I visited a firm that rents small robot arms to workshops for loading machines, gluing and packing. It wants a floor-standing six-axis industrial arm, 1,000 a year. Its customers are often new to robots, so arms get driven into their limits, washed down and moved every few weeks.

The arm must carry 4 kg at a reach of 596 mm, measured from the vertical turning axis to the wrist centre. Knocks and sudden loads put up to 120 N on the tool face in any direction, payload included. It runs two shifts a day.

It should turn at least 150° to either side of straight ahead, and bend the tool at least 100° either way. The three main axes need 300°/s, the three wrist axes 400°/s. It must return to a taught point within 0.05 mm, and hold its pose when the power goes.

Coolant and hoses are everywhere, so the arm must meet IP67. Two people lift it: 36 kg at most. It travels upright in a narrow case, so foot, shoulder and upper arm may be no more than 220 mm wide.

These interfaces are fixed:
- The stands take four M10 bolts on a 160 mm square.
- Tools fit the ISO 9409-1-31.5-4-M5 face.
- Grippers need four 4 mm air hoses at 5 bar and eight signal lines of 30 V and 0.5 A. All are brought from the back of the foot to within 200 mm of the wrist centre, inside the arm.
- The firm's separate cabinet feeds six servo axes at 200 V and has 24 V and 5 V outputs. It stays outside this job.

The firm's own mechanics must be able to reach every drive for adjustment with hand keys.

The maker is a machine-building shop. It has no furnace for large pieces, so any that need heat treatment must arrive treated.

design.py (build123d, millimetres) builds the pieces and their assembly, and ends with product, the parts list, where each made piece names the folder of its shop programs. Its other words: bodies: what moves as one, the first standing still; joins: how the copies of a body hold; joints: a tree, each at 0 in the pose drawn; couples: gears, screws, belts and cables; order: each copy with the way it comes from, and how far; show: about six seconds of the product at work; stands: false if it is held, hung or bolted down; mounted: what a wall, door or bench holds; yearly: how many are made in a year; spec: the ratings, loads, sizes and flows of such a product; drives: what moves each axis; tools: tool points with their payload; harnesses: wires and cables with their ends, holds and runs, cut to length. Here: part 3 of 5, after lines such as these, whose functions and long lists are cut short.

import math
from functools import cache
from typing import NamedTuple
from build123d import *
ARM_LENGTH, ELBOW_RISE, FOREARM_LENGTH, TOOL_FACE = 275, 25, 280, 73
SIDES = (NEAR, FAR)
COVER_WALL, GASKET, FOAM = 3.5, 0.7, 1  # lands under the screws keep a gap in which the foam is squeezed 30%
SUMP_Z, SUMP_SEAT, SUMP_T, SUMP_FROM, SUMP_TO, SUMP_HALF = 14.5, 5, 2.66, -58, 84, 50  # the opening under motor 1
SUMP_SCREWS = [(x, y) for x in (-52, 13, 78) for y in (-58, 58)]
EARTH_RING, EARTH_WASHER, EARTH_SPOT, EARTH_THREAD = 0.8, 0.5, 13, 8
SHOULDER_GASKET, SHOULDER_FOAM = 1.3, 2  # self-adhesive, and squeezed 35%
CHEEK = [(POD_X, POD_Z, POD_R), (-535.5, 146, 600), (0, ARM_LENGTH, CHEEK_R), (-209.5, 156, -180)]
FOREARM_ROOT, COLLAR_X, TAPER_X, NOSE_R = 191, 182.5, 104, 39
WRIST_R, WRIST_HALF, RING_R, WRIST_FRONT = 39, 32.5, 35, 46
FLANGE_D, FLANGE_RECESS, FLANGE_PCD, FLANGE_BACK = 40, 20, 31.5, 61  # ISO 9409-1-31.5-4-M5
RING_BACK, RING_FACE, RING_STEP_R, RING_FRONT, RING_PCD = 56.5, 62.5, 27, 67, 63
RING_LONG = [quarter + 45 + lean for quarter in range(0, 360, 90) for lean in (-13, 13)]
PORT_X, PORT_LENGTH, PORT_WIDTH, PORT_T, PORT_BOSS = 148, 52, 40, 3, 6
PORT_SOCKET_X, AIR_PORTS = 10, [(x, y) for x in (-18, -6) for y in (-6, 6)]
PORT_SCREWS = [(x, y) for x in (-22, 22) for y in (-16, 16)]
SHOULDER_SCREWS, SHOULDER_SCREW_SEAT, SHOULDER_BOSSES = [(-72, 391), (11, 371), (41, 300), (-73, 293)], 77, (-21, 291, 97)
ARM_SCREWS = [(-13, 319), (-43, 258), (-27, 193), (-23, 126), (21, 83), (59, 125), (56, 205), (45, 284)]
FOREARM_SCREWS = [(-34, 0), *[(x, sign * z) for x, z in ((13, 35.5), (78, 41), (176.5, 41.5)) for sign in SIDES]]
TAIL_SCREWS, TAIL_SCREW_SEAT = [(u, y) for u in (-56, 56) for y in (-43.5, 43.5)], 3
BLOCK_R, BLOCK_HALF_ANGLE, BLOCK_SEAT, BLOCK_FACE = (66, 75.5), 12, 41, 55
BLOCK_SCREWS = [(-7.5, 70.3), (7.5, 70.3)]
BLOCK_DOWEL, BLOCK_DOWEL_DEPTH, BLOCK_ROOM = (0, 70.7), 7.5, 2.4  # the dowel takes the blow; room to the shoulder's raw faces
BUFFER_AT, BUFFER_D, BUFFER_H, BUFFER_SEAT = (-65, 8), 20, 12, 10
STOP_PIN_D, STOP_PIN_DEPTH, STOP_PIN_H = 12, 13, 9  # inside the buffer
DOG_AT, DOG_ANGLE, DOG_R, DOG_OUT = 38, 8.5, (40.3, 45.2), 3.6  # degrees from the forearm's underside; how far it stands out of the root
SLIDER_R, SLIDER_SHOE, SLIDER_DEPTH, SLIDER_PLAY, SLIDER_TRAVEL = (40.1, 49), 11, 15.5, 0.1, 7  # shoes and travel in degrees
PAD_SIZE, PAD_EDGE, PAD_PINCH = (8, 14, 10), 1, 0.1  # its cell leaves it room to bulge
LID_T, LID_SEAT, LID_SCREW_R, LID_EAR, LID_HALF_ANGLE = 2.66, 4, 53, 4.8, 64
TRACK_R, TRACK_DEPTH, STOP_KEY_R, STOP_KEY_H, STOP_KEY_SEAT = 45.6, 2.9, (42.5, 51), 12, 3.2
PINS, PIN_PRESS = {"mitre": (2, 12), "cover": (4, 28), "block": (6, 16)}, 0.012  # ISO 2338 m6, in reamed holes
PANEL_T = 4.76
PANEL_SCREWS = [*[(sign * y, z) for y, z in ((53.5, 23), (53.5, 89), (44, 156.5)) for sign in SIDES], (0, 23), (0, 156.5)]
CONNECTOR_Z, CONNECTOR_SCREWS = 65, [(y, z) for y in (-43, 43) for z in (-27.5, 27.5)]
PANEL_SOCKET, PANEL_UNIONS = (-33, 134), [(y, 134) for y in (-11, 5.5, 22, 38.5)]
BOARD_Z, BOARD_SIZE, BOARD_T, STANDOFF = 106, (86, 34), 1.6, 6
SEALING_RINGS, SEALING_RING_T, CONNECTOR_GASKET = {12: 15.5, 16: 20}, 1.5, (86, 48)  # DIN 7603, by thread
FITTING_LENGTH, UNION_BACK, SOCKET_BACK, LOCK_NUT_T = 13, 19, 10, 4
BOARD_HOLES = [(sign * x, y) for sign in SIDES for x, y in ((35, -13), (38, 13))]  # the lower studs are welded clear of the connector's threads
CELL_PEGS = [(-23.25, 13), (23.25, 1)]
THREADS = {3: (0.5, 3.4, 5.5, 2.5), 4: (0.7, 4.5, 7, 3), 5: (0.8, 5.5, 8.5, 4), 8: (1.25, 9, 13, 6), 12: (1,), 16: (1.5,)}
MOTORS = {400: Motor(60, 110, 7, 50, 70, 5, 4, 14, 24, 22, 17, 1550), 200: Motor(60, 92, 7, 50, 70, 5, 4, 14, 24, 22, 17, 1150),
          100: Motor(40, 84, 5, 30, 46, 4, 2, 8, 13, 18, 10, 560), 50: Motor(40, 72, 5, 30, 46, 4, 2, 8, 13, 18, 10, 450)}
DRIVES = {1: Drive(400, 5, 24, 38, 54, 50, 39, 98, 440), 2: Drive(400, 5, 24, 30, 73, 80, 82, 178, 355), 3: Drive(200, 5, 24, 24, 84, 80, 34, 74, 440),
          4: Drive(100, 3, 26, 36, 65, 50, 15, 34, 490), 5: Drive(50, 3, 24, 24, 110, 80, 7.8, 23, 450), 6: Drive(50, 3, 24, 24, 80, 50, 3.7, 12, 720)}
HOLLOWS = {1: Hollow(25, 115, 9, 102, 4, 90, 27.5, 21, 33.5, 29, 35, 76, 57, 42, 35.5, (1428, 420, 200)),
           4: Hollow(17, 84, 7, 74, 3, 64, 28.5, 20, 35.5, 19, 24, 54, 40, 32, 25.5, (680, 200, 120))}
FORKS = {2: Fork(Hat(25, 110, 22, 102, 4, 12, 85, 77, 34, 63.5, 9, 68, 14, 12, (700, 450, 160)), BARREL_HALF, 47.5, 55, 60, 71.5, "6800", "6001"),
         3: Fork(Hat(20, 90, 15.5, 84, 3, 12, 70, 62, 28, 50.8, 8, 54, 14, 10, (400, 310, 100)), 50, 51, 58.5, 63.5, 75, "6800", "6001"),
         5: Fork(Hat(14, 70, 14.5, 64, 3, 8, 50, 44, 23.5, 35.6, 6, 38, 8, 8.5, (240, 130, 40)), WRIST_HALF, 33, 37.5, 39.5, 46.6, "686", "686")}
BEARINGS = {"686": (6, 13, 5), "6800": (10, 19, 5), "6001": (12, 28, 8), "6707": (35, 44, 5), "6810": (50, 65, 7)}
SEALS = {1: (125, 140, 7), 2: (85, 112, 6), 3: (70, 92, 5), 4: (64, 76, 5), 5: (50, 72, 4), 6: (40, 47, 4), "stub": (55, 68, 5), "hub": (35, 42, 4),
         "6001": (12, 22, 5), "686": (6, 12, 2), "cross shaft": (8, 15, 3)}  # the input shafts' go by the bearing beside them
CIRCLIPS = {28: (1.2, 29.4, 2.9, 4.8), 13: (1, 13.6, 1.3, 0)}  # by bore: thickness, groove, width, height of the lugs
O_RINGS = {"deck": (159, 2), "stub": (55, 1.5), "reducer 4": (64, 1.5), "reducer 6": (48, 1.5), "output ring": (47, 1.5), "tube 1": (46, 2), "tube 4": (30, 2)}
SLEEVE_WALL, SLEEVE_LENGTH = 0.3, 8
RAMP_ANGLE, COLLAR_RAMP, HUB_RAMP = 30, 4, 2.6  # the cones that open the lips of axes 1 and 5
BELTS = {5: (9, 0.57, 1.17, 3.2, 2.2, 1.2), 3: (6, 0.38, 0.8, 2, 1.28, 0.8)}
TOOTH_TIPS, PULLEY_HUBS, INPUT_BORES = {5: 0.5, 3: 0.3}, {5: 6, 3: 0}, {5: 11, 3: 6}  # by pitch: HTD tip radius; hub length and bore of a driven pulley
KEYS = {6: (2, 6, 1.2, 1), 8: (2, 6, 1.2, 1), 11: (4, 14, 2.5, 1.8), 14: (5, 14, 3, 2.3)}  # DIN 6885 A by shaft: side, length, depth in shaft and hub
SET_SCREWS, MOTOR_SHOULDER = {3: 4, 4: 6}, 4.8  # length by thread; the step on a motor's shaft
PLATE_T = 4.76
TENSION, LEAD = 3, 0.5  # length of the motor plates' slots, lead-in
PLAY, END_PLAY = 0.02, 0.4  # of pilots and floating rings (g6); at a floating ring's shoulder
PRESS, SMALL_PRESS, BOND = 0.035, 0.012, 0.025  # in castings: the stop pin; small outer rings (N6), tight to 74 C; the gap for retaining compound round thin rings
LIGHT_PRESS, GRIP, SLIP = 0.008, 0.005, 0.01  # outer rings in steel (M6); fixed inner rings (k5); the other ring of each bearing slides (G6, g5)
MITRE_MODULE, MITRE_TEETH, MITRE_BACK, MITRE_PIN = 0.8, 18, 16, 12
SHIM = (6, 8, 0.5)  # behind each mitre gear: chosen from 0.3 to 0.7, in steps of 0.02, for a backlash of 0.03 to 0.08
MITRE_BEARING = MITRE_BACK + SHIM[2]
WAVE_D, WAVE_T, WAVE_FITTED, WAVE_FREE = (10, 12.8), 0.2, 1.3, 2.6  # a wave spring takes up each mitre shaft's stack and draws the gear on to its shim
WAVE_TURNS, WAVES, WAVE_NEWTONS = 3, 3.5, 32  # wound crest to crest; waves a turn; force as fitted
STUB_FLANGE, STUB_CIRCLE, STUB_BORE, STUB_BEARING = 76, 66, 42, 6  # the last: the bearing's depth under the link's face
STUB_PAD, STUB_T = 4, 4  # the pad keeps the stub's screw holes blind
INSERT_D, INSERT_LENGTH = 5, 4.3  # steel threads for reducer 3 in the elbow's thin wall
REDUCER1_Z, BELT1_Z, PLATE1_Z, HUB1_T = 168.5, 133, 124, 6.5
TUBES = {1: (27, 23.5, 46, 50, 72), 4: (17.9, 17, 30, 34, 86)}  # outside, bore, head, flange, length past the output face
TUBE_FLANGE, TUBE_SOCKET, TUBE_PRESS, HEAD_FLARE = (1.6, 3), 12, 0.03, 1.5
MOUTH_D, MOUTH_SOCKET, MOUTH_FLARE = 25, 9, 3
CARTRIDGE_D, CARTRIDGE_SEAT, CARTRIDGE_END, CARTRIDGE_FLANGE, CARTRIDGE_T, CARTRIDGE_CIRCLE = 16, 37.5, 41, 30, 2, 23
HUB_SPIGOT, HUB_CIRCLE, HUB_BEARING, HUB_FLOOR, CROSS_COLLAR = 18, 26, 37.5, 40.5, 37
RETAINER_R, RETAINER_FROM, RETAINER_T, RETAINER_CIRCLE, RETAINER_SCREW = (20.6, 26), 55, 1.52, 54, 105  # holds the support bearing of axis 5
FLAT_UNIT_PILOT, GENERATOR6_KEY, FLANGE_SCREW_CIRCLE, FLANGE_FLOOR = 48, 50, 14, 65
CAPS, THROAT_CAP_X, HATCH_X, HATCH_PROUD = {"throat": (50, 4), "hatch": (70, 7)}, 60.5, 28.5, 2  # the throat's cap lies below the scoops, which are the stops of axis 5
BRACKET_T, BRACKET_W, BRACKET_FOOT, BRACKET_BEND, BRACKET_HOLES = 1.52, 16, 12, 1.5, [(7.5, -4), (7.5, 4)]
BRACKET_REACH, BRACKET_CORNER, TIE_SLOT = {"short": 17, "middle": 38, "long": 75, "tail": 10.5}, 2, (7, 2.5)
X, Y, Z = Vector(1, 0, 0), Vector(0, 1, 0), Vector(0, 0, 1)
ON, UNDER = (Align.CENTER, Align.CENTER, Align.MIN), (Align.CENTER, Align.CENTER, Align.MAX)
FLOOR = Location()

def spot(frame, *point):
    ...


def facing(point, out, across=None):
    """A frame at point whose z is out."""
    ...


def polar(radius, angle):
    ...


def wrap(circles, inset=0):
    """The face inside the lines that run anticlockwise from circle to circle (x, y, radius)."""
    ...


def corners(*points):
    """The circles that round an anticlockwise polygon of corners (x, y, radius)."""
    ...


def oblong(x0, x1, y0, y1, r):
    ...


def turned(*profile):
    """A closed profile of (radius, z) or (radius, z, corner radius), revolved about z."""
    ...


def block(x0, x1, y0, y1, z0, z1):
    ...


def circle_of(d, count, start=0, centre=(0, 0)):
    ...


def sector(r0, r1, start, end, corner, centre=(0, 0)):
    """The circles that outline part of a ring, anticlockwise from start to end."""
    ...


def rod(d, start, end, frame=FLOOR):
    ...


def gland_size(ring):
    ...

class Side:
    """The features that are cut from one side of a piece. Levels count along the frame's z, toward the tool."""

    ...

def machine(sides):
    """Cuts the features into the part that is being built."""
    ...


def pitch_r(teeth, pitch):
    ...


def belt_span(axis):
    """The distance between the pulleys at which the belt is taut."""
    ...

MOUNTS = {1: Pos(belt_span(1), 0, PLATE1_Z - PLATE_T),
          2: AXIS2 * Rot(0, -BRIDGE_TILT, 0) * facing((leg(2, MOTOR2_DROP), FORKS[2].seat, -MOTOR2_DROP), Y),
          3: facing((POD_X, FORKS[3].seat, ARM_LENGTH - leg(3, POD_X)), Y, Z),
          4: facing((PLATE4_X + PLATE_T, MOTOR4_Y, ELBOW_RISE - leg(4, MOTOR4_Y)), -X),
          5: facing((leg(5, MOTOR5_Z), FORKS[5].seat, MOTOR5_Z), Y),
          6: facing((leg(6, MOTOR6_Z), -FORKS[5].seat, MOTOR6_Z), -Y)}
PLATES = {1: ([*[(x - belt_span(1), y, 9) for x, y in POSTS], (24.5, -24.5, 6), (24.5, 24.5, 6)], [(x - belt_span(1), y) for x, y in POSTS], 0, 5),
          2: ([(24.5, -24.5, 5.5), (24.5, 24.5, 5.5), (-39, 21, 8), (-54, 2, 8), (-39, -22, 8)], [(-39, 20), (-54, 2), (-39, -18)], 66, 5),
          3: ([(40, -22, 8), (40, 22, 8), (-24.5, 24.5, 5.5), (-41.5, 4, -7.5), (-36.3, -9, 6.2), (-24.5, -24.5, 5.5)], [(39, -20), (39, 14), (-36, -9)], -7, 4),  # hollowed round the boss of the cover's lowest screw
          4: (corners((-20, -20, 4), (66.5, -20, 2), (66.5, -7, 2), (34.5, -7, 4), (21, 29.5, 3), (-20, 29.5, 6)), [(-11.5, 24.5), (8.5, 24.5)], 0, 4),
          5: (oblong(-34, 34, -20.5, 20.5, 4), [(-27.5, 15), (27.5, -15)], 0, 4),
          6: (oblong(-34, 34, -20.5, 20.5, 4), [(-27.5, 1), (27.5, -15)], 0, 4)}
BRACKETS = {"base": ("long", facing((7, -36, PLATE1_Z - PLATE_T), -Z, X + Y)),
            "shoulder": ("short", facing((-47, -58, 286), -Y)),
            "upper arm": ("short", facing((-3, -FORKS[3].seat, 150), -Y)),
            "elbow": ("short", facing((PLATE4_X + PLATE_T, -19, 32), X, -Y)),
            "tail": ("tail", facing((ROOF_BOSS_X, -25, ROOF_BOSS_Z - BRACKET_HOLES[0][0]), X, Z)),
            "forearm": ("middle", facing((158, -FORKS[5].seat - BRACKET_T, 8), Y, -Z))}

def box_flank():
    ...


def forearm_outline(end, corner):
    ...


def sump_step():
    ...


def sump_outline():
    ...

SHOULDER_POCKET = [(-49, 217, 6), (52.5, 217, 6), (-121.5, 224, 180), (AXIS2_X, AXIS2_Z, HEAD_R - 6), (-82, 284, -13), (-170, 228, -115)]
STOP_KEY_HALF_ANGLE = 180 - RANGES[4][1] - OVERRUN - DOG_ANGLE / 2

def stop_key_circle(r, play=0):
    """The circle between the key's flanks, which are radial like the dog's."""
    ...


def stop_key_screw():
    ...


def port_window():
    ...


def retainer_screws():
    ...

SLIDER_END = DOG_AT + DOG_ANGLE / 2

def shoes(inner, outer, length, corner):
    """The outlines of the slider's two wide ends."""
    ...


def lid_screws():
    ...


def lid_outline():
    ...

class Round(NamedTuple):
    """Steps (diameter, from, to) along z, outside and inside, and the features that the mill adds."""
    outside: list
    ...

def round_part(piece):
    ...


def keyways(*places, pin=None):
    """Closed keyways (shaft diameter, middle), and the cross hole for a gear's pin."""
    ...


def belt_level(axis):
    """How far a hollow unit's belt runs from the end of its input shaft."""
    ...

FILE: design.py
def tooth_space(pitch, teeth, off=0):
    """One pitch of an HTD pulley about +x, or a line off it, as arcs of three points: tip, groove, tip, land."""
    _, land, _, groove, depth, _ = BELTS[pitch]
    r, tip = round(pitch_r(teeth, pitch) - land, 2), TOOTH_TIPS[pitch]
    root = Vector(r - depth + groove / 2, 0)
    angle = math.degrees(math.acos((root.X ** 2 + (r - tip) ** 2 - (groove / 2 + tip) ** 2) / (2 * root.X * (r - tip))))
    centre, out = Vector(polar(r - tip, angle)), Vector(polar(1, angle))
    inward = (root - centre).normalized()
    rising = [centre + toward.normalized() * (tip + off) for toward in (inward, inward + out, out)]
    falling = [Vector(p.X, -p.Y) for p in rising[::-1]]
    return [falling, [falling[2], Vector(r - depth + off, 0), rising[0]], rising, [Vector(polar(r + off, a)) for a in (angle, 180 / teeth, 360 / teeth - angle)]]


def toothed(pitch, teeth):
    with BuildSketch() as sketch:
        with BuildLine():
            for k in range(teeth):
                for arc in tooth_space(pitch, teeth):
                    ThreePointArc(*[p.rotate(Axis.Z, 360 * k / teeth) for p in arc])
        make_face()
    return sketch.face()


def tooth_width(pitch):
    """Of a driven pulley: it has no flanges, so the belt slides on from its end."""
    return BELTS[pitch][0] + 2


def hollow_pulley(axis):
    """The blank; z runs away from the end of the reducer's input shaft."""
    unit, drive, end = HOLLOWS[axis], DRIVES[axis], Side("end", FLOOR)
    r = round(pitch_r(drive.input_teeth, drive.pitch) - BELTS[drive.pitch][1] + 0.15, 1)
    low, high = (belt_level(axis) + sign * tooth_width(drive.pitch) / 2 for sign in SIDES)
    inside = [(unit.input_d + PLAY, -3.5, 0), (unit.bore + 0.5, 0, high)]
    if axis == 1:
        end.drill("screws", circle_of(unit.input_circle, 6), 3.4, 4, 0)
        return Round([(2 * r, low, high)], [inside[0], (unit.bore + 0.5, 0, 4), (unit.input_d + 1, 4, high)], [end])
    end.drill("screws", circle_of(unit.input_circle, 6), 3.2, high, 0)
    return Round([(unit.input_d + 4, -3.5, 2), (2 * r, 2, high)], inside, [end])


def tooth_levels(axis):
    """From a hollow pulley's free end to where its teeth run out."""
    half = tooth_width(DRIVES[axis].pitch) / 2
    return belt_level(axis) + half, belt_level(axis) - half - 0.3


def make_hollow_pulley(axis):
    drive, (top, floor) = DRIVES[axis], tooth_levels(axis)
    teeth = toothed(drive.pitch, drive.input_teeth)
    with BuildPart() as part:
        add(round_part(hollow_pulley(axis)))
        with BuildSketch(Plane.XY.offset(floor)):
            Circle(pitch_r(drive.input_teeth, drive.pitch))
            add(teeth, mode=Mode.SUBTRACT)
        extrude(amount=top - floor, mode=Mode.SUBTRACT)
    return part.part


def cable_tube_1():
    """Lines the hollow unit's spinning bore; z = 0 lies on its output face, and an O-ring squeezed 20% holds the flange off it."""
    (outside, bore, head, flange, length), (under, over) = TUBES[1], TUBE_FLANGE
    return Round([(outside, -length, under), (flange, under, over), (head + 0.08, over, HUB1_T)], [(bore, -length, HUB1_T)], flares=(1.2, 4))


def make_cable_tube_1():
    return round_part(cable_tube_1())


def make_cable_tube_4():
    """Drawn steel tube, ground straight and to size: stiff enough to stand free in the spinning bore, and thin enough to leave the harness room."""
    outside, bore, _, _, length = TUBES[4]
    with BuildPart() as part:
        with BuildSketch(Plane.XY.offset(-length)):
            Circle(outside / 2)
            Circle(bore / 2, mode=Mode.SUBTRACT)
        extrude(amount=length + TUBE_SOCKET)
    return part.part


def tube_head():
    """Pressed on tube 4 and into the forearm. Its socket is bored in a collet that grips its seat, so the tube's far end runs true within 0.2."""
    (outside, bore, head, flange, _), (under, over), end = TUBES[4], TUBE_FLANGE, TUBE_SOCKET + HEAD_FLARE + 0.5
    return Round([(flange, under, over), (head + 0.05, over, end)], [(outside - TUBE_PRESS, under, TUBE_SOCKET), (bore, TUBE_SOCKET, end)], flares=(0, HEAD_FLARE))


def make_tube_head():
    return round_part(tube_head())

def tube_mouth():
    """A bell that covers the edge of tube 4; z = 0 lies on the tube's end."""
    (outside, bore, *_), end = TUBES[4], MOUTH_FLARE + 0.5
    return Round([(MOUTH_D, -MOUTH_SOCKET, end)], [(outside - 0.1, -MOUTH_SOCKET, 0), (bore, 0, end)], flares=(0, MOUTH_FLARE))


def make_tube_mouth():
    return round_part(tube_mouth())


def outer_bearing_end(fork):
    return fork.cap - (2.5 if fork.hat.size > 14 else 1)


def input_seal_end(fork):
    return outer_bearing_end(fork) + 1 + SEALS[fork.outer][2]


def pulley_length(pitch):
    return BELTS[pitch][0] + 1 + 2 * BELTS[pitch][5]


def set_screw_level(hat):
    return hat.hub_from + 3.5


def generator_key_level(hat):
    return hat.hub_from + 1 + KEYS[hat.bore][1] / 2


def pulley_seat(fork, pitch):
    """The step of a shaft that carries a driven pulley."""
    return INPUT_BORES[pitch], fork.belt - tooth_width(pitch) / 2, fork.belt + tooth_width(pitch) / 2 + PULLEY_HUBS[pitch]


def input_shaft(axis):
    """Fixed in the cap's bearing and floating in the inner one, so it comes out with the cap; z is the link's y."""
    fork = FORKS[axis]
    hat, (inner, _, inner_w), (outer, _, outer_w) = fork.hat, BEARINGS[fork.inner], BEARINGS[fork.outer]
    floor, bearing, (bore, start, end) = fork.pad - hat.length, outer_bearing_end(fork) - outer_w, pulley_seat(fork, DRIVES[axis].pitch)
    tip = [(outer + GRIP, bearing, start), (bore, start, end)] if bore < outer else [(outer + GRIP, bearing, end)]
    return Round([(inner - PLAY, floor + 6.5 - inner_w, floor + 6.5 + END_PLAY), (inner + 2, floor + 6.5 + END_PLAY, floor + 7.5), (hat.bore + 3, floor + 7.5, floor + hat.hub_from),
                  (hat.bore - PLAY, floor + hat.hub_from, bearing), *tip], sides=keyways((hat.bore, floor + generator_key_level(hat)), (bore, (start + end) / 2)))


def make_input_shaft(axis):
    return round_part(input_shaft(axis))


def bearing_cap(axis):
    """Centres the circular spline in the far cheek, and holds the input shaft's bearing, its circlip and its seal; z is the link's y."""
    fork, top = FORKS[axis], Side("flange", FLOOR)
    hat, (_, d, width), (_, seal_d, seal_w) = fork.hat, BEARINGS[fork.outer], SEALS[fork.outer]
    start, lip, end, (clip, groove, *_) = fork.pad - 1.5, outer_bearing_end(fork), input_seal_end(fork), CIRCLIPS[d]
    top.drill("screws", circle_of(hat.hub_circle, hat.screws, 180 / hat.screws), THREADS[hat.screw][1], fork.cap, fork.seat)
    return Round([(hat.pilot - 2 * PLAY, start, fork.seat), (hat.hub_d + 2, fork.seat, fork.cap), (seal_d + 8, fork.cap, end)],
                 [(d + SLIP, start, lip), (seal_d - 1.5, lip, end - seal_w), (seal_d, end - seal_w, end)], [top], groove=(groove, lip - width - clip - 0.1, lip - width))


def make_bearing_cap(axis):
    return round_part(bearing_cap(axis))


def stub():
    """Carries the near side of axes 2 and 3 and passes the harness; z = 0 lies on the cheek, +z outward."""
    track, (bore, _, width), top = SEALS["stub"][0], BEARINGS["6810"], Side("flange", FLOOR)
    shoulder = FORKS[2].face - STUB_BEARING - FORKS[2].seat - STUB_PAD
    top.drill("screws", circle_of(STUB_CIRCLE, 6), 4.5, STUB_T, 0)
    return Round([(bore - PLAY, shoulder - width, shoulder + END_PLAY), (track - 2 * PLAY, shoulder + END_PLAY, 0), (STUB_FLANGE, 0, STUB_T)], [(STUB_BORE, shoulder - width, STUB_T)], [top], LEAD, (3, 5))


def make_stub():
    return round_part(stub())


def mitre_bores(collar, end):
    """The bearing at the gear is pressed against a shoulder; the one at the shaft's collar slides on the wave spring."""
    _, d, width = BEARINGS["686"]
    fixed, sprung = MITRE_BEARING + width, collar - width - WAVE_FITTED
    return [(d - LIGHT_PRESS, MITRE_BEARING, fixed), (d - 2, fixed, sprung), (d + SLIP, sprung, end)]


def mitre_journals(collar):
    """The gear and its bearing slide on; a short cone leads up to the seat on which the other is pressed."""
    bore, _, width = BEARINGS["686"]
    return [(bore - SLIP, 6, collar - width - 1), (bore + GRIP, collar - width, collar)]


def wrist_hub():
    """Carries the near side of axis 5 and the cross shaft; z is the wrist's -y."""
    (bore, _, width), top = BEARINGS["6707"], Side("outside", FLOOR)
    end, (_, seal_d, seal_w) = HUB_BEARING + width, SEALS["cross shaft"]
    top.spot("screw heads", circle_of(HUB_CIRCLE, 4, 45), 6, end, HUB_FLOOR - 3)
    top.drill("screws", circle_of(HUB_CIRCLE, 4, 45), 3.4, HUB_FLOOR - 3, WRIST_HALF)
    return Round([(HUB_SPIGOT - PLAY, MITRE_BEARING, WRIST_HALF), (bore - PLAY, WRIST_HALF, end)],
                 [*mitre_bores(CROSS_COLLAR, HUB_FLOOR - seal_w), (seal_d, HUB_FLOOR - seal_w, HUB_FLOOR), (HUB_CIRCLE + 2, HUB_FLOOR, end)], [top], ramp=HUB_RAMP)


def make_wrist_hub():
    return round_part(wrist_hub())


def pinion_cartridge():
    top, face = Side("flange", FLOOR), CARTRIDGE_SEAT + CARTRIDGE_T
    top.drill("screws", circle_of(CARTRIDGE_CIRCLE, 2), 3.4, face, CARTRIDGE_SEAT)
    return Round([(CARTRIDGE_D - PLAY, MITRE_BEARING, CARTRIDGE_SEAT), (CARTRIDGE_FLANGE, CARTRIDGE_SEAT, face), (CARTRIDGE_D, face, CARTRIDGE_END)], mitre_bores(CARTRIDGE_END, CARTRIDGE_END), [top])


def make_pinion_cartridge():
    return round_part(pinion_cartridge())


def cross_shaft():
    bore, start, end = pulley_seat(FORKS[5], 3)
    return Round([*mitre_journals(CROSS_COLLAR), (SEALS["cross shaft"][0], CROSS_COLLAR, start), (bore, start, end)], sides=keyways((bore, FORKS[5].belt), pin=MITRE_PIN))


def make_cross_shaft():
    return round_part(cross_shaft())


def pinion_shaft():
    return Round([*mitre_journals(CARTRIDGE_END), (8 - PLAY, CARTRIDGE_END, CARTRIDGE_END + 13)], sides=keyways((8, GENERATOR6_KEY), pin=MITRE_PIN))


def make_pinion_shaft():
    return round_part(pinion_shaft())


def stop_pin():
    """The stop of axis 3, pressed into the elbow under its buffer; z = 0 lies on the elbow's side."""
    top = Side("end", FLOOR)
    top.tap("screw of the buffer", [(0, 0)], 4, STOP_PIN_H, STOP_PIN_H - 6.2)
    return Round([(STOP_PIN_D + PRESS, -STOP_PIN_DEPTH, STOP_PIN_H)], sides=[top], edge=LEAD)


def make_stop_pin():
    return round_part(stop_pin())


def output_ring():
    seal_d, (step_d, step), front = SEALS[6][1], gland_size("output ring"), Side("front", FLOOR)
    front.drill("screws", circle_of(RING_PCD, 8) + [polar(RING_PCD / 2, angle) for angle in RING_LONG], 3.4, RING_FACE, RING_BACK)
    return Round([(2 * RING_R, RING_BACK, RING_FACE), (2 * RING_STEP_R, RING_FACE, RING_FRONT)],
                 [(step_d, RING_BACK, RING_BACK + step), (seal_d, RING_BACK + step, RING_FRONT - 1.2), (FLANGE_D + 1, RING_FRONT - 1.2, RING_FRONT)], [front], 0.4)


def make_output_ring():
    return round_part(output_ring())


def tool_flange():
    """ISO 9409-1-31.5-4-M5."""
    front = Side("tool face", FLOOR)
    front.tap("tool screws", circle_of(FLANGE_PCD, 4), 5, TOOL_FACE, TOOL_FACE - 7.5)
    front.ream("tool pin", [polar(FLANGE_PCD / 2, 225)], 5, TOOL_FACE, TOOL_FACE - 6, through=False)
    front.drill("screws to the reducer", circle_of(FLANGE_SCREW_CIRCLE, 6), 3.4, FLANGE_FLOOR, FLANGE_BACK)
    return Round([(7 - PLAY, FLANGE_BACK - 2, FLANGE_BACK), (FLANGE_D, FLANGE_BACK, TOOL_FACE)], [(0, FLANGE_BACK - 2, FLANGE_FLOOR), (FLANGE_RECESS, FLANGE_FLOOR, TOOL_FACE)], [front], LEAD)


def make_tool_flange():
    return round_part(tool_flange())


# ---- Milled pieces
def block_outline():
    return sector(*BLOCK_R, 90 - BLOCK_HALF_ANGLE, 90 + BLOCK_HALF_ANGLE, 1)


def block_sides():
    top, under, high = Side("face", FLOOR), Side("seat", facing((0, 0, 0), -Z), -1), BLOCK_FACE - BLOCK_SEAT
    top.spot("screw heads", BLOCK_SCREWS, 7.4, high, high - 4.5)
    top.drill("screws", BLOCK_SCREWS, 4.3, high - 4.5, 0)
    under.drill("dowel", [BLOCK_DOWEL], PINS["block"][0] + 0.1, 0, BLOCK_DOWEL_DEPTH - PINS["block"][1] - 0.5, through=False)
    return [top, under]


def make_stop_block():
    with BuildPart() as part:
        extrude(wrap(block_outline()), amount=BLOCK_FACE - BLOCK_SEAT)
        machine(block_sides())
    return part.part


def slider_outline():
    first, last = shoes(*SLIDER_R, SLIDER_SHOE, 0.5)
    return [*first[:4], (0, 0, DOG_R[1]), *last[1:]]


def dog_outline():
    return sector(*DOG_R, SLIDER_END - DOG_ANGLE, SLIDER_END, 0.5)


def make_stop_slider():
    """The moving half of axis 4's stop; z = 0 lies on the forearm's root."""
    with BuildPart() as part:
        extrude(Plane.XY.offset(-SLIDER_DEPTH) * wrap(slider_outline()), amount=SLIDER_DEPTH - LID_SEAT - SLIDER_PLAY)
        extrude(Plane.XY.offset(DOG_OUT) * wrap(dog_outline()), amount=-DOG_OUT - LID_SEAT - SLIDER_PLAY)
    return part.part


def stop_key_outline():
    first, *_, last, _ = sector(*STOP_KEY_R, -DOG_AT - STOP_KEY_HALF_ANGLE, -DOG_AT + STOP_KEY_HALF_ANGLE, 0.3)
    return [first, stop_key_circle(STOP_KEY_R[1]), last]


def stop_key_side():
    top = Side("face", FLOOR)
    top.spot("screw head", [stop_key_screw()], 6, 0, -STOP_KEY_SEAT)
    top.drill("screw", [stop_key_screw()], 3.4, -STOP_KEY_SEAT, -STOP_KEY_H)
    return top


def make_stop_key():
    """The standing half of axis 4's stop: its pocket takes the blow, and the screw only keeps it there; z = 0 lies on the elbow's front."""
    with BuildPart() as part:
        extrude(wrap(stop_key_outline()), amount=-STOP_KEY_H)
        machine([stop_key_side()])
    return part.part


def port_outline():
    return oblong(-PORT_LENGTH / 2, PORT_LENGTH / 2, -PORT_WIDTH / 2, PORT_WIDTH / 2, 4)


def port_side():
    under = Side("underside", facing((0, 0, 0), -Z), -1)
    under.tap("air ports", AIR_PORTS, 5, PORT_BOSS, -PORT_T, through=True)
    under.tap("signal socket", [(PORT_SOCKET_X, 0)], 16, PORT_BOSS, -PORT_T, through=True)
    under.drill("screws", PORT_SCREWS, 3.4, 0, -PORT_T)
    return under


def make_port_plate():
    with BuildPart() as part:
        extrude(wrap(port_outline()), amount=PORT_T)
        extrude(wrap(port_window()), amount=-PORT_BOSS)
        machine([port_side()])
    return part.part


# ---- Flat pieces
class Flat(NamedTuple):
    face: Face
    thickness: float
    taps: list = []  # (size, points)
    drilled: list = []


def flat_part(piece):
    with BuildPart() as part:
        extrude(piece.face, amount=piece.thickness, dir=Z)
        for size, points in piece.taps + piece.drilled:
            with Locations(*points):
                Hole(size / 2)
    return part.part


def motor_plate(axis):
    """Its slots tension the belt."""
    motor, (outline, slots, angle, screw) = MOTORS[DRIVES[axis].watts], PLATES[axis]
    with BuildSketch() as sketch:
        add(wrap(plate1_outline() if axis == 1 else outline))
        Circle(motor.pilot / 2 + 0.15, mode=Mode.SUBTRACT)
        with Locations(*(sorted({*slots, *PLATES[6][1]}) if axis == 5 else slots)):
            SlotCenterToCenter(TENSION, THREADS[screw][1], rotation=angle, mode=Mode.SUBTRACT)
        if axis == 1:
            with Locations((-belt_span(1), 0)):
                Circle(TUBES[1][0] / 2 + 4, mode=Mode.SUBTRACT)
    taps = [(motor.screw, circle_of(motor.circle, 4, 45))]
    if axis in (1, 4):
        foot = BRACKETS["base" if axis == 1 else "elbow"][1]
        taps.append((3, [tuple(spot(MOUNTS[axis].inverse() * foot, *p, 0))[:2] for p in BRACKET_HOLES]))
    return Flat(sketch.face(), PLATE_T, taps)


def make_motor_plate(axis):
    return flat_part(motor_plate(axis))


def plate1_outline():
    rear_far, front_far, front_near, rear_near, *nose = PLATES[1][0]
    return [rear_far, front_far, front_near, (-belt_span(1), -42, 9), rear_near, *nose]


def panel_outline():
    return corners(*box_flank(), *[(-y, z, r) for y, z, r in box_flank()[::-1]])


def rear_panel():
    with BuildSketch() as sketch:
        add(wrap(panel_outline()))
        with Locations((0, CONNECTOR_Z)):
            RectangleRounded(73.5, 35.5, 1.5, mode=Mode.SUBTRACT)
        with Locations(PANEL_SOCKET):
            Circle(16.3 / 2, mode=Mode.SUBTRACT)
    return Flat(sketch.face(), PANEL_T, [(4, [(y, CONNECTOR_Z + z) for y, z in CONNECTOR_SCREWS]), (12, PANEL_UNIONS)], [(4.5, PANEL_SCREWS)])


def make_rear_panel():
    return flat_part(rear_panel())


def floor_plate():
    """Closes the way to motor 1, its belt and its tension screws."""
    return Flat(wrap(sump_outline()), SUMP_T, drilled=[(3.4, SUMP_SCREWS)])


def make_floor_plate():
    return flat_part(floor_plate())


def bearing_retainer():
    """Lies on the outer ring of the wrist's support bearing, and is open where belt 6 passes."""
    with BuildSketch() as sketch:
        add(wrap(sector(*RETAINER_R, RETAINER_FROM, 360 - RETAINER_FROM, 1.5)))
        with Locations(*retainer_screws()):
            Circle(4.5)
            Circle(THREADS[3][1] / 2, mode=Mode.SUBTRACT)
    return Flat(sketch.face(), RETAINER_T)


def make_bearing_retainer():
    return flat_part(bearing_retainer())


def stop_lid():
    """Keeps slider and pads in the forearm's root, and is notched for the dog."""
    with BuildSketch() as sketch:
        add(wrap(lid_outline()))
        add(wrap(sector(DOG_R[0] - 3, TRACK_R, SLIDER_END - DOG_ANGLE - SLIDER_TRAVEL, SLIDER_END + SLIDER_TRAVEL, 1)), mode=Mode.SUBTRACT)
        with Locations(*lid_screws()):
            Circle(THREADS[3][1] / 2, mode=Mode.SUBTRACT)
    return Flat(sketch.face(), LID_T)


def make_stop_lid():
    return flat_part(stop_lid())


def gasket(outside, inside, screws=(), size=3, thickness=FOAM):
    """Drawn at its free thickness; it passes inside each screw's land."""
    r = THREADS[size][2] / 2 + 0.2
    with BuildSketch() as opening:
        add(inside)
        for screw in screws:
            with Locations(screw):
                Circle(r + 3.1, mode=Mode.SUBTRACT)
    with BuildSketch() as sketch:
        add(outside)
        add(Face(opening.faces().sort_by(SortBy.AREA)[-1].outer_wire().offset_2d(-1).offset_2d(1)), mode=Mode.SUBTRACT)
        for screw in screws:
            with Locations(screw):
                Circle(r, mode=Mode.SUBTRACT)
    return Flat(sketch.face(), thickness)


def shoulder_gasket():
    return gasket(wrap(SHOULDER_POCKET, -4.4), wrap(SHOULDER_POCKET), SHOULDER_SCREWS, thickness=SHOULDER_FOAM)


def make_shoulder_gasket():
    return flat_part(shoulder_gasket())


def arm_gasket():
    return gasket(wrap(CHEEK, 0.1), wrap(CHEEK, 4.5), ARM_SCREWS)


def make_arm_gasket():
    return flat_part(arm_gasket())


def forearm_gasket():
    return gasket(wrap(forearm_outline(COLLAR_X - 0.6, 1), 0.1), wrap(forearm_outline(COLLAR_X - 1, 8), 4), FOREARM_SCREWS)


def make_forearm_gasket():
    return flat_part(forearm_gasket())


def elbow_gasket():
    return gasket(wrap(oblong(-62, 62, -50.3, 50.3, 5)), wrap(oblong(-58, 58, -46, 46, 8)), TAIL_SCREWS)


def make_elbow_gasket():
    return flat_part(elbow_gasket())


def panel_gasket():
    return gasket(wrap(panel_outline(), 0.2), wrap(oblong(-48, 48, 29, 150, 8)), PANEL_SCREWS, 4)


def make_panel_gasket():
    return flat_part(panel_gasket())


def connector_bed():
    y, z = (size / 2 for size in CONNECTOR_GASKET)
    return oblong(-y, y, -z, z, 8)


def connector_gasket():
    return gasket(wrap(connector_bed(), 0.2), wrap(connector_bed(), 5.5))


def make_connector_gasket():
    return flat_part(connector_gasket())


def port_gasket():
    return gasket(wrap(port_window(), -3.25), wrap(port_window(), -0.15))


def make_port_gasket():
    return flat_part(port_gasket())


def floor_gasket():
    return gasket(wrap(sump_step(), 0.2), wrap(sump_step(), 3.7))


def make_floor_gasket():
    return flat_part(floor_gasket())


def tie_slots(kind):
    """Each as y, z and its angle. The harness runs across the leg, but along the tail bracket's."""
    return [(sign * 4, BRACKET_REACH[kind], 90) if kind == "tail" else (0, BRACKET_REACH[kind] + sign * 4.5, 0) for sign in SIDES]


def bracket_height(kind):
    return BRACKET_REACH[kind] + (6 if kind == "tail" else 8.5)


def make_cable_bracket(kind):
    """A tie goes round the harness and the bridge between the two slots."""
    top = bracket_height(kind)
    with BuildPart() as part:
        with BuildSketch(Plane.XZ) as sketch:
            Polygon((-BRACKET_T, 0), (BRACKET_FOOT, 0), (BRACKET_FOOT, BRACKET_T), (0, BRACKET_T), (0, top), (-BRACKET_T, top), align=None)
            fillet(sketch.vertices().sort_by_distance((0, BRACKET_T, 0))[0], BRACKET_BEND)
            fillet(sketch.vertices().sort_by_distance((-BRACKET_T, 0, 0))[0], BRACKET_BEND + BRACKET_T)
        extrude(amount=BRACKET_W / 2, both=True)
        fillet(part.edges().filter_by(Axis.Z).group_by(Axis.X)[-1] + part.edges().filter_by(Axis.X).group_by(Axis.Z)[-1], BRACKET_CORNER)
        with BuildSketch(Plane.YZ):
            for y, z, angle in tie_slots(kind):
                with Locations((y, z)):
                    SlotOverall(*TIE_SLOT, rotation=angle)
        extrude(amount=-BRACKET_T, mode=Mode.SUBTRACT)
        with Locations(*BRACKET_HOLES):
            Hole(THREADS[3][1] / 2)
    return part.part


def make_encoder_board():
    with BuildPart() as part:
        Box(*BOARD_SIZE, BOARD_T, align=ON)
        with Locations(*BOARD_HOLES):
            Hole(1.6)
        with Locations(*CELL_PEGS):
            Hole(1.3)
    return part.part


# ---- Bought units
def socket_level(motor):
    return motor.cap / 2 - motor.length


def motor_screws(motor):
    return circle_of(motor.circle, motor.screws, 45)


def make_motor(watts):
    """Stator, brake and encoder in their case: flange on z = 0, the two sockets toward +x."""
    motor = MOTORS[watts]
    with BuildPart() as part:
        with BuildSketch():
            RectangleRounded(motor.frame, motor.frame, motor.frame / 12)
        extrude(amount=motor.cap - motor.length)
        with BuildSketch(Plane.XY.offset(-motor.flange)):
            with PolarLocations(motor.circle / 2 + 5, 4, 45):
                SlotCenterToCenter(10, THREADS[motor.screw][2] + 1.5)
        extrude(amount=-motor.length, mode=Mode.SUBTRACT)
        with BuildSketch(Plane.XY.offset(2.3 * motor.cap - motor.length)):  # joint between stator and brake
            Rectangle(motor.frame + 1, motor.frame + 1)
            Rectangle(motor.frame - 1, motor.frame - 1, mode=Mode.SUBTRACT)
        extrude(amount=1, mode=Mode.SUBTRACT)
        with BuildSketch(Plane.XY.offset(-motor.length)):  # encoder cap
            Circle(0.3 * motor.frame + 7)
            split(bisect_by=Plane.YZ.offset(motor.socket_face), keep=Keep.BOTTOM)
        extrude(amount=motor.cap)
        with BuildSketch(Plane.YZ.offset(motor.socket_face)):
            with Locations((-6.5, socket_level(motor))):
                Rectangle(10.2, 7.2)
            with Locations((6.5, socket_level(motor))):
                Rectangle(10.2, 4.4)
        extrude(amount=-6, mode=Mode.SUBTRACT)
        Cylinder(motor.pilot / 2, 2.5, align=ON)
        with Locations(*motor_screws(motor)):
            Hole(THREADS[motor.screw][1] / 2, motor.flange)
        add(turned(*[(r + 0.05 * bool(r), z) for r, z in rotor_profile(motor, 0.3)]), mode=Mode.SUBTRACT)
    return part.part


def rotor_profile(motor, air=0):
    r, magnets, back, end = motor.shaft / 2, motor.frame / 4, 2.5 * motor.cap - motor.length - air, motor.cap - motor.length - air
    return [(0, end), (r, end), (r, back), (magnets, back), (magnets, air - 12), (r, air - 12), (r, motor.shaft_length), (0, motor.shaft_length)]


def motor_key_level(motor):
    return motor.shaft_length - 1 - KEYS[motor.shaft][1] / 2


def key_frame(shaft, level):
    """On the floor of a shaft's keyway, which looks along +x."""
    return facing((shaft / 2 - KEYS[shaft][2], 0, level), X)


def key_top(shaft):
    return shaft / 2 - KEYS[shaft][2] + KEYS[shaft][0]


def make_key(shaft):
    side, length, *_ = KEYS[shaft]
    with BuildPart() as part:
        with BuildSketch():
            SlotOverall(length, side)
        extrude(amount=side)
    return part.part


def make_rotor(watts):
    motor = MOTORS[watts]
    with BuildPart() as part:
        add([turned(*rotor_profile(motor)), rod(motor.shaft + 2, 3, MOTOR_SHOULDER)])
        add(key_frame(motor.shaft, motor_key_level(motor)) * make_key(motor.shaft), mode=Mode.SUBTRACT)
    return part.part


def make_hollow_housing(axis):
    unit = HOLLOWS[axis]
    with BuildPart() as part:
        with Locations((0, 0, -unit.depth)):
            Cylinder(unit.body / 2, unit.depth + unit.face - 1, align=ON)
        chamfer(part.edges().filter_by(GeomType.CIRCLE), 0.8)
        Cylinder(unit.flange_d / 2, unit.flange_t, align=ON)
        with PolarLocations(unit.circle / 2, 12):
            Hole(unit.screw / 2 + 0.25)
        with Locations((0, 0, 2)):  # the output turns in here, on its crossed rollers
            Cylinder(unit.output_d / 2 + 0.05, unit.face, align=ON, mode=Mode.SUBTRACT)
        Hole(unit.shaft / 2 + 0.05)
    return part.part


def make_hollow_output(axis):
    unit = HOLLOWS[axis]
    with BuildPart() as part:
        with Locations((0, 0, 2.1)):
            Cylinder(unit.output_d / 2, unit.face - 2.1, align=ON)
        chamfer(part.edges().filter_by(GeomType.CIRCLE), 0.3)
        with Locations(*[(*p, unit.face) for p in circle_of(unit.output_circle, 12)]):
            Hole(unit.screw / 2, 1.5 * unit.screw)
        Hole(unit.shaft / 2 + 0.45)
    return part.part


def make_hollow_input(axis):
    unit = HOLLOWS[axis]
    with BuildPart() as part:
        with Locations((0, 0, -unit.end)):
            Cylinder(unit.shaft / 2, unit.end + unit.face + 1, align=ON)
            Cylinder(unit.input_d / 2, unit.end - unit.depth - 0.4, align=ON)
            with PolarLocations(unit.input_circle / 2, 6):
                Cylinder(1.5, 9, mode=Mode.SUBTRACT)
        Hole(unit.bore / 2)
    return part.part


def hat_screws(hat, circle):
    return circle_of(circle, hat.screws, 180 / hat.screws)


def race(hat, gap):
    """The vee in which the crossed rollers run."""
    r, z = hat.hub_d / 2 + gap, hat.ring / 2 + 1
    return [(r, z - 2.5), (r + 2.5, z), (r, z + 2.5)]


def make_flexspline(axis):
    """The hat-shaped flexspline with the outer ring of the unit's bearing."""
    hat = FORKS[axis].hat
    ring, tube, top = hat.hub_d / 2 + 0.05, hat.pitch_d / 2, hat.length - 2.5
    with BuildPart() as part:
        add(turned((tube - 0.6, 0.6), (ring, 0.6), (ring, 0), (hat.d / 2 - LEAD, 0), (hat.d / 2, LEAD), (hat.d / 2, hat.ring), (ring, hat.ring), *race(hat, 0.05)[::-1],
                   (ring, 1.2), (tube, 1.2), (tube, top), (tube - 0.6, top)))
        with Locations(*hat_screws(hat, hat.circle)):
            Hole(THREADS[hat.screw][1] / 2)
    return part.part


def make_circular_spline(axis):
    """The rigid ring with the inner ring of the unit's bearing; the fine teeth are drawn smooth."""
    hat = FORKS[axis].hat
    r, teeth, mesh = hat.hub_d / 2, hat.pitch_d / 2 + 0.15, hat.length - 2.5 - hat.teeth_w
    with BuildPart() as part:
        add(turned((teeth + 1.5, 2.5), (r, 2.5), *race(hat, 0), (r, hat.length - LEAD), (r - LEAD, hat.length), (hat.pilot / 2, hat.length), (hat.pilot / 2, hat.length - 2),
                   (teeth, hat.length - 2), (teeth, mesh), (teeth + 1.5, mesh)))
        with Locations(*[(*p, hat.length) for p in hat_screws(hat, hat.hub_circle)]):
            Hole(hat.screw / 2, 9)
    return part.part


def set_size(bore):
    return 4 if bore > 8 else 3


def hub_r(bore):
    return math.ceil(key_top(bore) + SET_SCREWS[set_size(bore)])


def keyed_bore(bore, screw, reach):
    """What is cut from a hub: its bore, the keyway on +x, and the thread of the set screw over the key."""
    side, _, _, depth = KEYS[bore]
    return [rod(bore, -60, 60), block(0, bore / 2 + depth, -side / 2, side / 2, -60, 60), rod(set_size(bore), 0, reach, facing((0, 0, screw), X))]


def wave_generator(d, bore, plug, hub, screw):
    with BuildPart() as part:
        add([rod(d, *plug), rod(2 * hub_r(bore), *hub)])
        for z in plug:  # between the races of its thin ball bearing
            with BuildSketch(Plane.XY.offset(z)):
                Circle(0.46 * d)
                Circle(0.39 * d, mode=Mode.SUBTRACT)
            extrude(amount=1.5, both=True, mode=Mode.SUBTRACT)
        add(keyed_bore(bore, screw, d), mode=Mode.SUBTRACT)
    return part.part


def make_wave_generator(axis):
    if axis == 6:
        return wave_generator(33, 8, (CARTRIDGE_END + 1, CARTRIDGE_END + 7), (CARTRIDGE_END + 2, CARTRIDGE_END + 12.5), GENERATOR6_KEY)
    hat = FORKS[axis].hat
    top = hat.length - 2.5
    return wave_generator(hat.pitch_d - 1.3, hat.bore, (top - hat.teeth_w, top), (hat.hub_from, top - 1), set_screw_level(hat))


def make_flat_unit_housing():
    """Circular spline and outer bearing ring of reducer 6; its rim is the rear half of the black ring."""
    seam = RING_BACK - 3.2
    with BuildPart() as part:
        add(turned((17.3, CARTRIDGE_END + 0.3), (FLAT_UNIT_PILOT / 2, CARTRIDGE_END + 0.3), (FLAT_UNIT_PILOT / 2, WRIST_FRONT), (RING_R, WRIST_FRONT), (RING_R, seam - 0.3),
                   (RING_R - 0.3, seam), (RING_R, seam + 0.3), (RING_R, RING_BACK), (SEALS[6][1] / 2 - PLAY, RING_BACK), (SEALS[6][1] / 2 - PLAY, RING_BACK + 3),
                   (19.05, RING_BACK + 3), (19.05, 57), (21.05, 55), (19.05, 53), (19.05, 49), (17.3, 49)))
        with Locations(*[polar(RING_PCD / 2, angle) for angle in RING_LONG]):
            Hole(1.7)
        with Locations(*[(*p, RING_BACK) for p in circle_of(RING_PCD, 8)]):
            Hole(1.5, 7.5)
    return part.part


def make_flat_unit_output():
    with BuildPart() as part:
        add(turned((0, 54.6), (16.55, 54.6), (16.55, CARTRIDGE_END + 1), (17.15, CARTRIDGE_END + 1), (17.15, 51), (19, 51), (19, 53), (21, 55), (19, 57), (19, FLANGE_BACK),
                   (3.5, FLANGE_BACK), (3.5, FLANGE_BACK - 2.5), (0, FLANGE_BACK - 2.5)))
        with Locations(*[(*p, FLANGE_BACK) for p in circle_of(FLANGE_SCREW_CIRCLE, 6)]):
            Hole(1.5, 5)
    return part.part

def make_mitre_gear():
    """Its pitch cone's apex is the origin; a tooth points along +x."""
    r, step, half = MITRE_MODULE * MITRE_TEETH / 2, MITRE_MODULE / math.sqrt(2), math.pi * MITRE_MODULE / 4 - 0.04
    flank = [(half + 0.14, -1.35 * MITRE_MODULE), (half + 0.12, -0.5 * MITRE_MODULE), (half, 0), (half - 0.15, 0.5 * MITRE_MODULE), (half - 0.35, MITRE_MODULE)]
    heel = [Vector(r + h / math.sqrt(2), w, r - h / math.sqrt(2)) for w, h in flank + [(-w, h) for w, h in flank[::-1]]]
    root, toe = (r - 1.25 * step, r + 1.25 * step), 0.68
    tooth = Solid.make_loft([Wire.make_polygon([p * part for p in heel]) for part in (toe, 1)], ruled=True)
    with BuildPart() as part:
        add(turned((3, 0.66 * root[1]), (0.66 * root[0], 0.66 * root[1]), (1.02 * root[0], 1.02 * root[1]), (6.5, 9), (6.5, MITRE_BACK - 1), (4, MITRE_BACK - 1), (4, MITRE_BACK), (3, MITRE_BACK)))
        with PolarLocations(0, MITRE_TEETH):
            add(tooth)
        add(rod(PINS["mitre"][0] + PIN_PRESS, -7, 7, facing((0, 0, MITRE_PIN), X)), mode=Mode.SUBTRACT)
    return part.part


def pulley_screw(pitch, teeth, bore):
    """The level of a pulley's set screw and the radius at which it goes in: in the hub, or else in the groove on +x."""
    hub = PULLEY_HUBS[pitch] * (bore == INPUT_BORES[pitch])
    return ((tooth_width(pitch) + hub) / 2, hub_r(bore)) if hub else (0, pitch_r(teeth, pitch) - BELTS[pitch][4])


def make_pulley(pitch, teeth, bore):
    """Its teeth are centred on z = 0. Only the motors' pulleys have flanges, which guide the belts."""
    width, land, *_, flange = BELTS[pitch]
    driven, outline, (level, reach) = bore == INPUT_BORES[pitch], toothed(pitch, teeth), pulley_screw(pitch, teeth, bore)
    with BuildPart() as part:
        extrude(outline, amount=(tooth_width(pitch) if driven else width + 1) / 2, both=True)
        if not driven:
            with Locations(*[(0, 0, sign * (width + 1 + flange) / 2) for sign in SIDES]):
                Cylinder(round(pitch_r(teeth, pitch) - land + 0.6 * pitch), flange)
        if level:
            Cylinder(reach, level + PULLEY_HUBS[pitch] / 2, align=ON)
        add(keyed_bore(bore, level, reach + pitch / 2), mode=Mode.SUBTRACT)
    return part.part


def belt_point(axis, s, out):
    """The point s along the pitch line, clockwise from the top of the driven pulley, and out from it; the motor lies on +x."""
    drive, span = DRIVES[axis], belt_span(axis)
    r1, r2 = pitch_r(drive.input_teeth, drive.pitch), pitch_r(drive.motor_teeth, drive.pitch)
    lean = math.asin((r1 - r2) / span)
    angle, run = math.pi / 2 - lean, span * math.cos(lean)
    for x, r, next_x, next_r, wrapped in ((0, r1, span, r2, math.pi - 2 * lean), (span, r2, 0, r1, 2 * math.pi)):
        if s < run:
            return x + (r + out) * math.cos(angle) + s * math.sin(angle), (r + out) * math.sin(angle) - s * math.cos(angle)
        if s < run + wrapped * next_r:
            angle -= (s - run) / next_r
            return next_x + (next_r + out) * math.cos(angle), (next_r + out) * math.sin(angle)
        s, angle = s - run - wrapped * next_r, angle - wrapped


def pulley_angles(axis):
    """How the driven pulley and the motor's are turned, so that the belt's teeth lie in their grooves."""
    drive, span = DRIVES[axis], belt_span(axis)
    teeth = sorted(belt_point(axis, (k + 0.5) * drive.pitch, 0) for k in range(drive.belt_teeth))
    return math.degrees(math.atan2(teeth[0][1], teeth[0][0])), math.degrees(math.atan2(teeth[-1][1], teeth[-1][0] - span))


def make_belt(axis):
    drive = DRIVES[axis]
    width, land, back, groove, depth, _ = BELTS[drive.pitch]
    tooth = [(-0.45 * groove, 0.03), (-0.22 * groove, 0.3 - depth), (0.22 * groove, 0.3 - depth), (0.45 * groove, 0.03)]
    inside = Wire.make_polygon([belt_point(axis, (k + 0.5) * drive.pitch + s, h - land) for k in range(drive.belt_teeth) for s, h in tooth])
    outside = wrap([(0, 0, pitch_r(drive.input_teeth, drive.pitch)), (belt_span(axis), 0, pitch_r(drive.motor_teeth, drive.pitch))], -back)
    with BuildPart() as part:
        extrude(Pos(0, 0, -width / 2) * Face(outside.outer_wire(), [inside]), amount=width, dir=Z)
    return part.part


def make_ring(name, inner):
    """One ring of a sealed ball bearing; the seals and the row of balls count with the outer one."""
    bore, outside, width = BEARINGS[name]
    between, ball = (bore + 0.32 * (outside - bore)) / 2, 0.14 * (outside - bore)
    with BuildPart() as part:
        Cylinder(between if inner else outside / 2, width, align=ON)
        Hole(bore / 2 if inner else between + 0.03)
        with Locations((0, 0, width / 2)):
            Torus((bore + outside) / 4, ball + 0.03 * inner, mode=Mode.SUBTRACT if inner else Mode.ADD)
    return part.part


def make_seal(name):
    """Rotary shaft seal: its air side on z = 0. Lip and rubber skin are drawn as they sit; the skin is sold 0.25 over its bore."""
    shaft, outside, w = SEALS[name]
    r, h = shaft / 2, (outside - shaft) / 2
    shape = [(0.93 * h, 0), (h, 0.1), (h, 0.9), (0.93 * h, 1), (0.75 * h, 1), (0.72 * h, 0.28), (0.3 * w, 0.28), (0.3 * w, 0.9), (0.2 * w, 0.9), (0, 0.7), (0.16 * w, 0.28), (0.18 * w, 0)]
    return turned(*[(r + a, b * w) for a, b in shape])


def make_sealing_cap(name):
    """A steel cup whose rubber skin, 0.75 thick, is squeezed 20%; drawn as one body."""
    d, width = CAPS[name]
    r = d / 2 + 0.15
    return turned((0, 0), (r, 0), (r, width - LEAD), (r - LEAD, width), (r - 1.5, width), (r - 1.5, 1.5), (0, 1.5))


def make_o_ring(name):
    bore, cord = O_RINGS[name]
    with BuildPart() as part:
        Torus((bore + cord) / 2, cord / 2)
    return part.part


def make_wear_sleeve():
    with BuildPart() as part:
        Cylinder(SEALS[1][0] / 2, SLEEVE_LENGTH, align=UNDER)
        chamfer(part.edges().sort_by(Axis.Z)[0], SLEEVE_WALL - 0.05)
        Hole(SEALS[1][0] / 2 - SLEEVE_WALL)
    return part.part


def make_buffer():
    """A polyurethane cap over the stop pin."""
    r, pin = BUFFER_D / 2, STOP_PIN_D / 2
    return turned((pin, 0), (r, 0), (r, BUFFER_H, 1), (4.2, BUFFER_H), (4.2, BUFFER_SEAT), (2.15, BUFFER_SEAT), (2.15, STOP_PIN_H), (pin, STOP_PIN_H))


def make_stop_pad():
    with BuildPart() as part:
        with BuildSketch():
            RectangleRounded(*PAD_SIZE[:2], PAD_EDGE)
        extrude(amount=PAD_SIZE[2])
    return part.part


def make_shim():
    bore, d, thickness = SHIM
    with BuildPart() as part:
        Cylinder(d / 2, thickness, align=ON)
        Hole(bore / 2 + 0.02)
    return part.part


def wave_level(turn):
    """The height of the strip's underside: it waves between the turn below it, or its seat, and the turn above it, or the ring."""
    span, half = WAVE_FITTED - WAVE_T + 0.2, WAVE_T / 2 + 0.01
    step, part = divmod(2 * WAVES * turn, 1)
    crests = []
    for k in (step, step + 1):
        at = k / (2 * WAVES)
        low = span * (at - 0.5) / WAVE_TURNS + half if at > 1 else 0
        high = span * (at + 0.5) / WAVE_TURNS - half if at < WAVE_TURNS - 1 else span
        crests.append(high if k % 2 else low)
    return crests[0] + (crests[1] - crests[0]) * (1 - math.cos(math.pi * part)) / 2 - 0.1


def make_wave_spring():
    """Flat wire wound crest to crest, drawn a tenth into the shoulder and into the ring that it presses apart."""
    edges = [Edge.make_spline([Vector(*polar(d / 2, angle), wave_level(angle / 360)) for angle in range(0, 360 * WAVE_TURNS + 1, 10)]) for d in WAVE_D]
    with BuildPart() as part:
        add(Solid.extrude(Face.make_surface_from_curves(*edges), Z * WAVE_T))
    return part.part


def make_pin(name):
    d, length = PINS[name]
    with BuildPart() as part:
        Cylinder((d + PIN_PRESS) / 2, length, align=ON)
        chamfer(part.edges().filter_by(GeomType.CIRCLE), 0.06 * d)
    return part.part


def make_circlip(bore):
    """As it sits in its groove, with its gap on +x."""
    thickness, groove, width, lug = CIRCLIPS[bore]
    r, gap = groove / 2, 16
    with BuildPart() as part:
        with BuildSketch():
            add(wrap(sector(r - width, r, gap, 360 - gap, 0.3)))
            if lug:
                with Locations(*[polar(r - lug / 2 - 0.3, sign * (gap + 5)) for sign in SIDES]):
                    Circle(lug / 2)
                    Circle(1, mode=Mode.SUBTRACT)
        extrude(amount=thickness)
    return part.part


def make_sealing_ring(size):
    with BuildPart() as part:
        Cylinder(SEALING_RINGS[size] / 2, SEALING_RING_T, align=ON)
        Hole(size / 2 + 0.1)
    return part.part


def make_thread_insert():
    with BuildPart() as part:
        Cylinder(INSERT_D / 2, INSERT_LENGTH, align=UNDER)
        Hole(1.5)
    return part.part


def hexagon(across_flats, start, end, mode=Mode.ADD):
    with BuildSketch(Plane.XY.offset(start)) as sketch:
        RegularPolygon(across_flats / 2, 6, major_radius=False)
    extrude(sketch.sketch, amount=end - start, mode=mode)


def make_cap_screw(size, length):
    pitch, _, head, key = THREADS[size]
    with BuildPart() as part:
        add(turned((0, -length), (size / 2 - 0.6 * pitch, -length), (size / 2, 0.6 * pitch - length), (size / 2, 0), (head / 2, 0), (head / 2, 0.9 * size), (head / 2 - 0.1 * size, size), (0, size)))
        hexagon(key, 0.45 * size, size, Mode.SUBTRACT)
    return part.part


def make_button_screw(size, length):
    with BuildPart() as part:
        add(turned((0, -length), (size / 2, -length), (size / 2, 0), (0.95 * size, 0), (0.95 * size, 0.1 * size), (0.75 * size, 0.38 * size), (0.42 * size, 0.55 * size), (0, 0.55 * size)))
        hexagon(0.5 * size + 0.5, 0.15 * size, size, Mode.SUBTRACT)
    return part.part


def make_pan_screw(size, length):
    with BuildPart() as part:
        add(turned((0, -length), (size / 2, -length), (size / 2, 0), (size, 0), (size, 0.78 * size, 0.35 * size), (0, 0.78 * size)))
        with BuildSketch(Plane.XY.offset(0.3 * size)):
            for angle in (0, 90):
                Rectangle(1.1 * size, 0.22 * size, rotation=angle)
        extrude(amount=size, mode=Mode.SUBTRACT)
    return part.part


def make_set_screw(size, length):
    with BuildPart() as part:
        Cylinder(size / 2, length, align=UNDER)
        chamfer(part.edges().sort_by(Axis.Z)[0], 0.12 * size)
        hexagon(size / 2, -0.45 * length, 0, Mode.SUBTRACT)
    return part.part


def make_weld_stud():
    with BuildPart() as part:
        Cylinder(2.5, STANDOFF, align=ON)
        Cylinder(3.25, 0.8, align=ON)
        with Locations((0, 0, STANDOFF)):
            Hole(1.5, 4)
    return part.part


def make_lock_washer():
    """DIN 6798 A 4.3, drawn pressed flat and without its teeth."""
    with BuildPart() as part:
        Cylinder(4, EARTH_WASHER, align=ON)
        Hole(2.15)
    return part.part


def make_air_fitting():
    with BuildPart() as part:
        add(turned((1.25, -4), (2.5, -4), (2.5, 0), (3.9, 0), (3.9, 11), (3, 11), (3, 12), (3.9, 12), (3.9, FITTING_LENGTH), (2, FITTING_LENGTH), (2, 1.7), (1.25, 1.7)))
        hexagon(8, 0, 1.7)
        Hole(1.25)
    return part.part


def make_port_plug():
    with BuildPart() as part:
        Cylinder(2.5, 4, align=UNDER)
        Cylinder(3.9, 0.6, align=ON)
        hexagon(7, 0.6, 3.4)
    return part.part


def make_bulkhead_union():
    with BuildPart() as part:
        add(turned((0, -UNION_BACK), (4.5, -UNION_BACK), (4.5, -17), (6, -17), (6, 0), (5, 0), (5, 8), (3, 8), (3, 9), (4.5, 9), (4.5, 10), (0, 10)))
        hexagon(14, 0, 4)
        Hole(2)
    return part.part
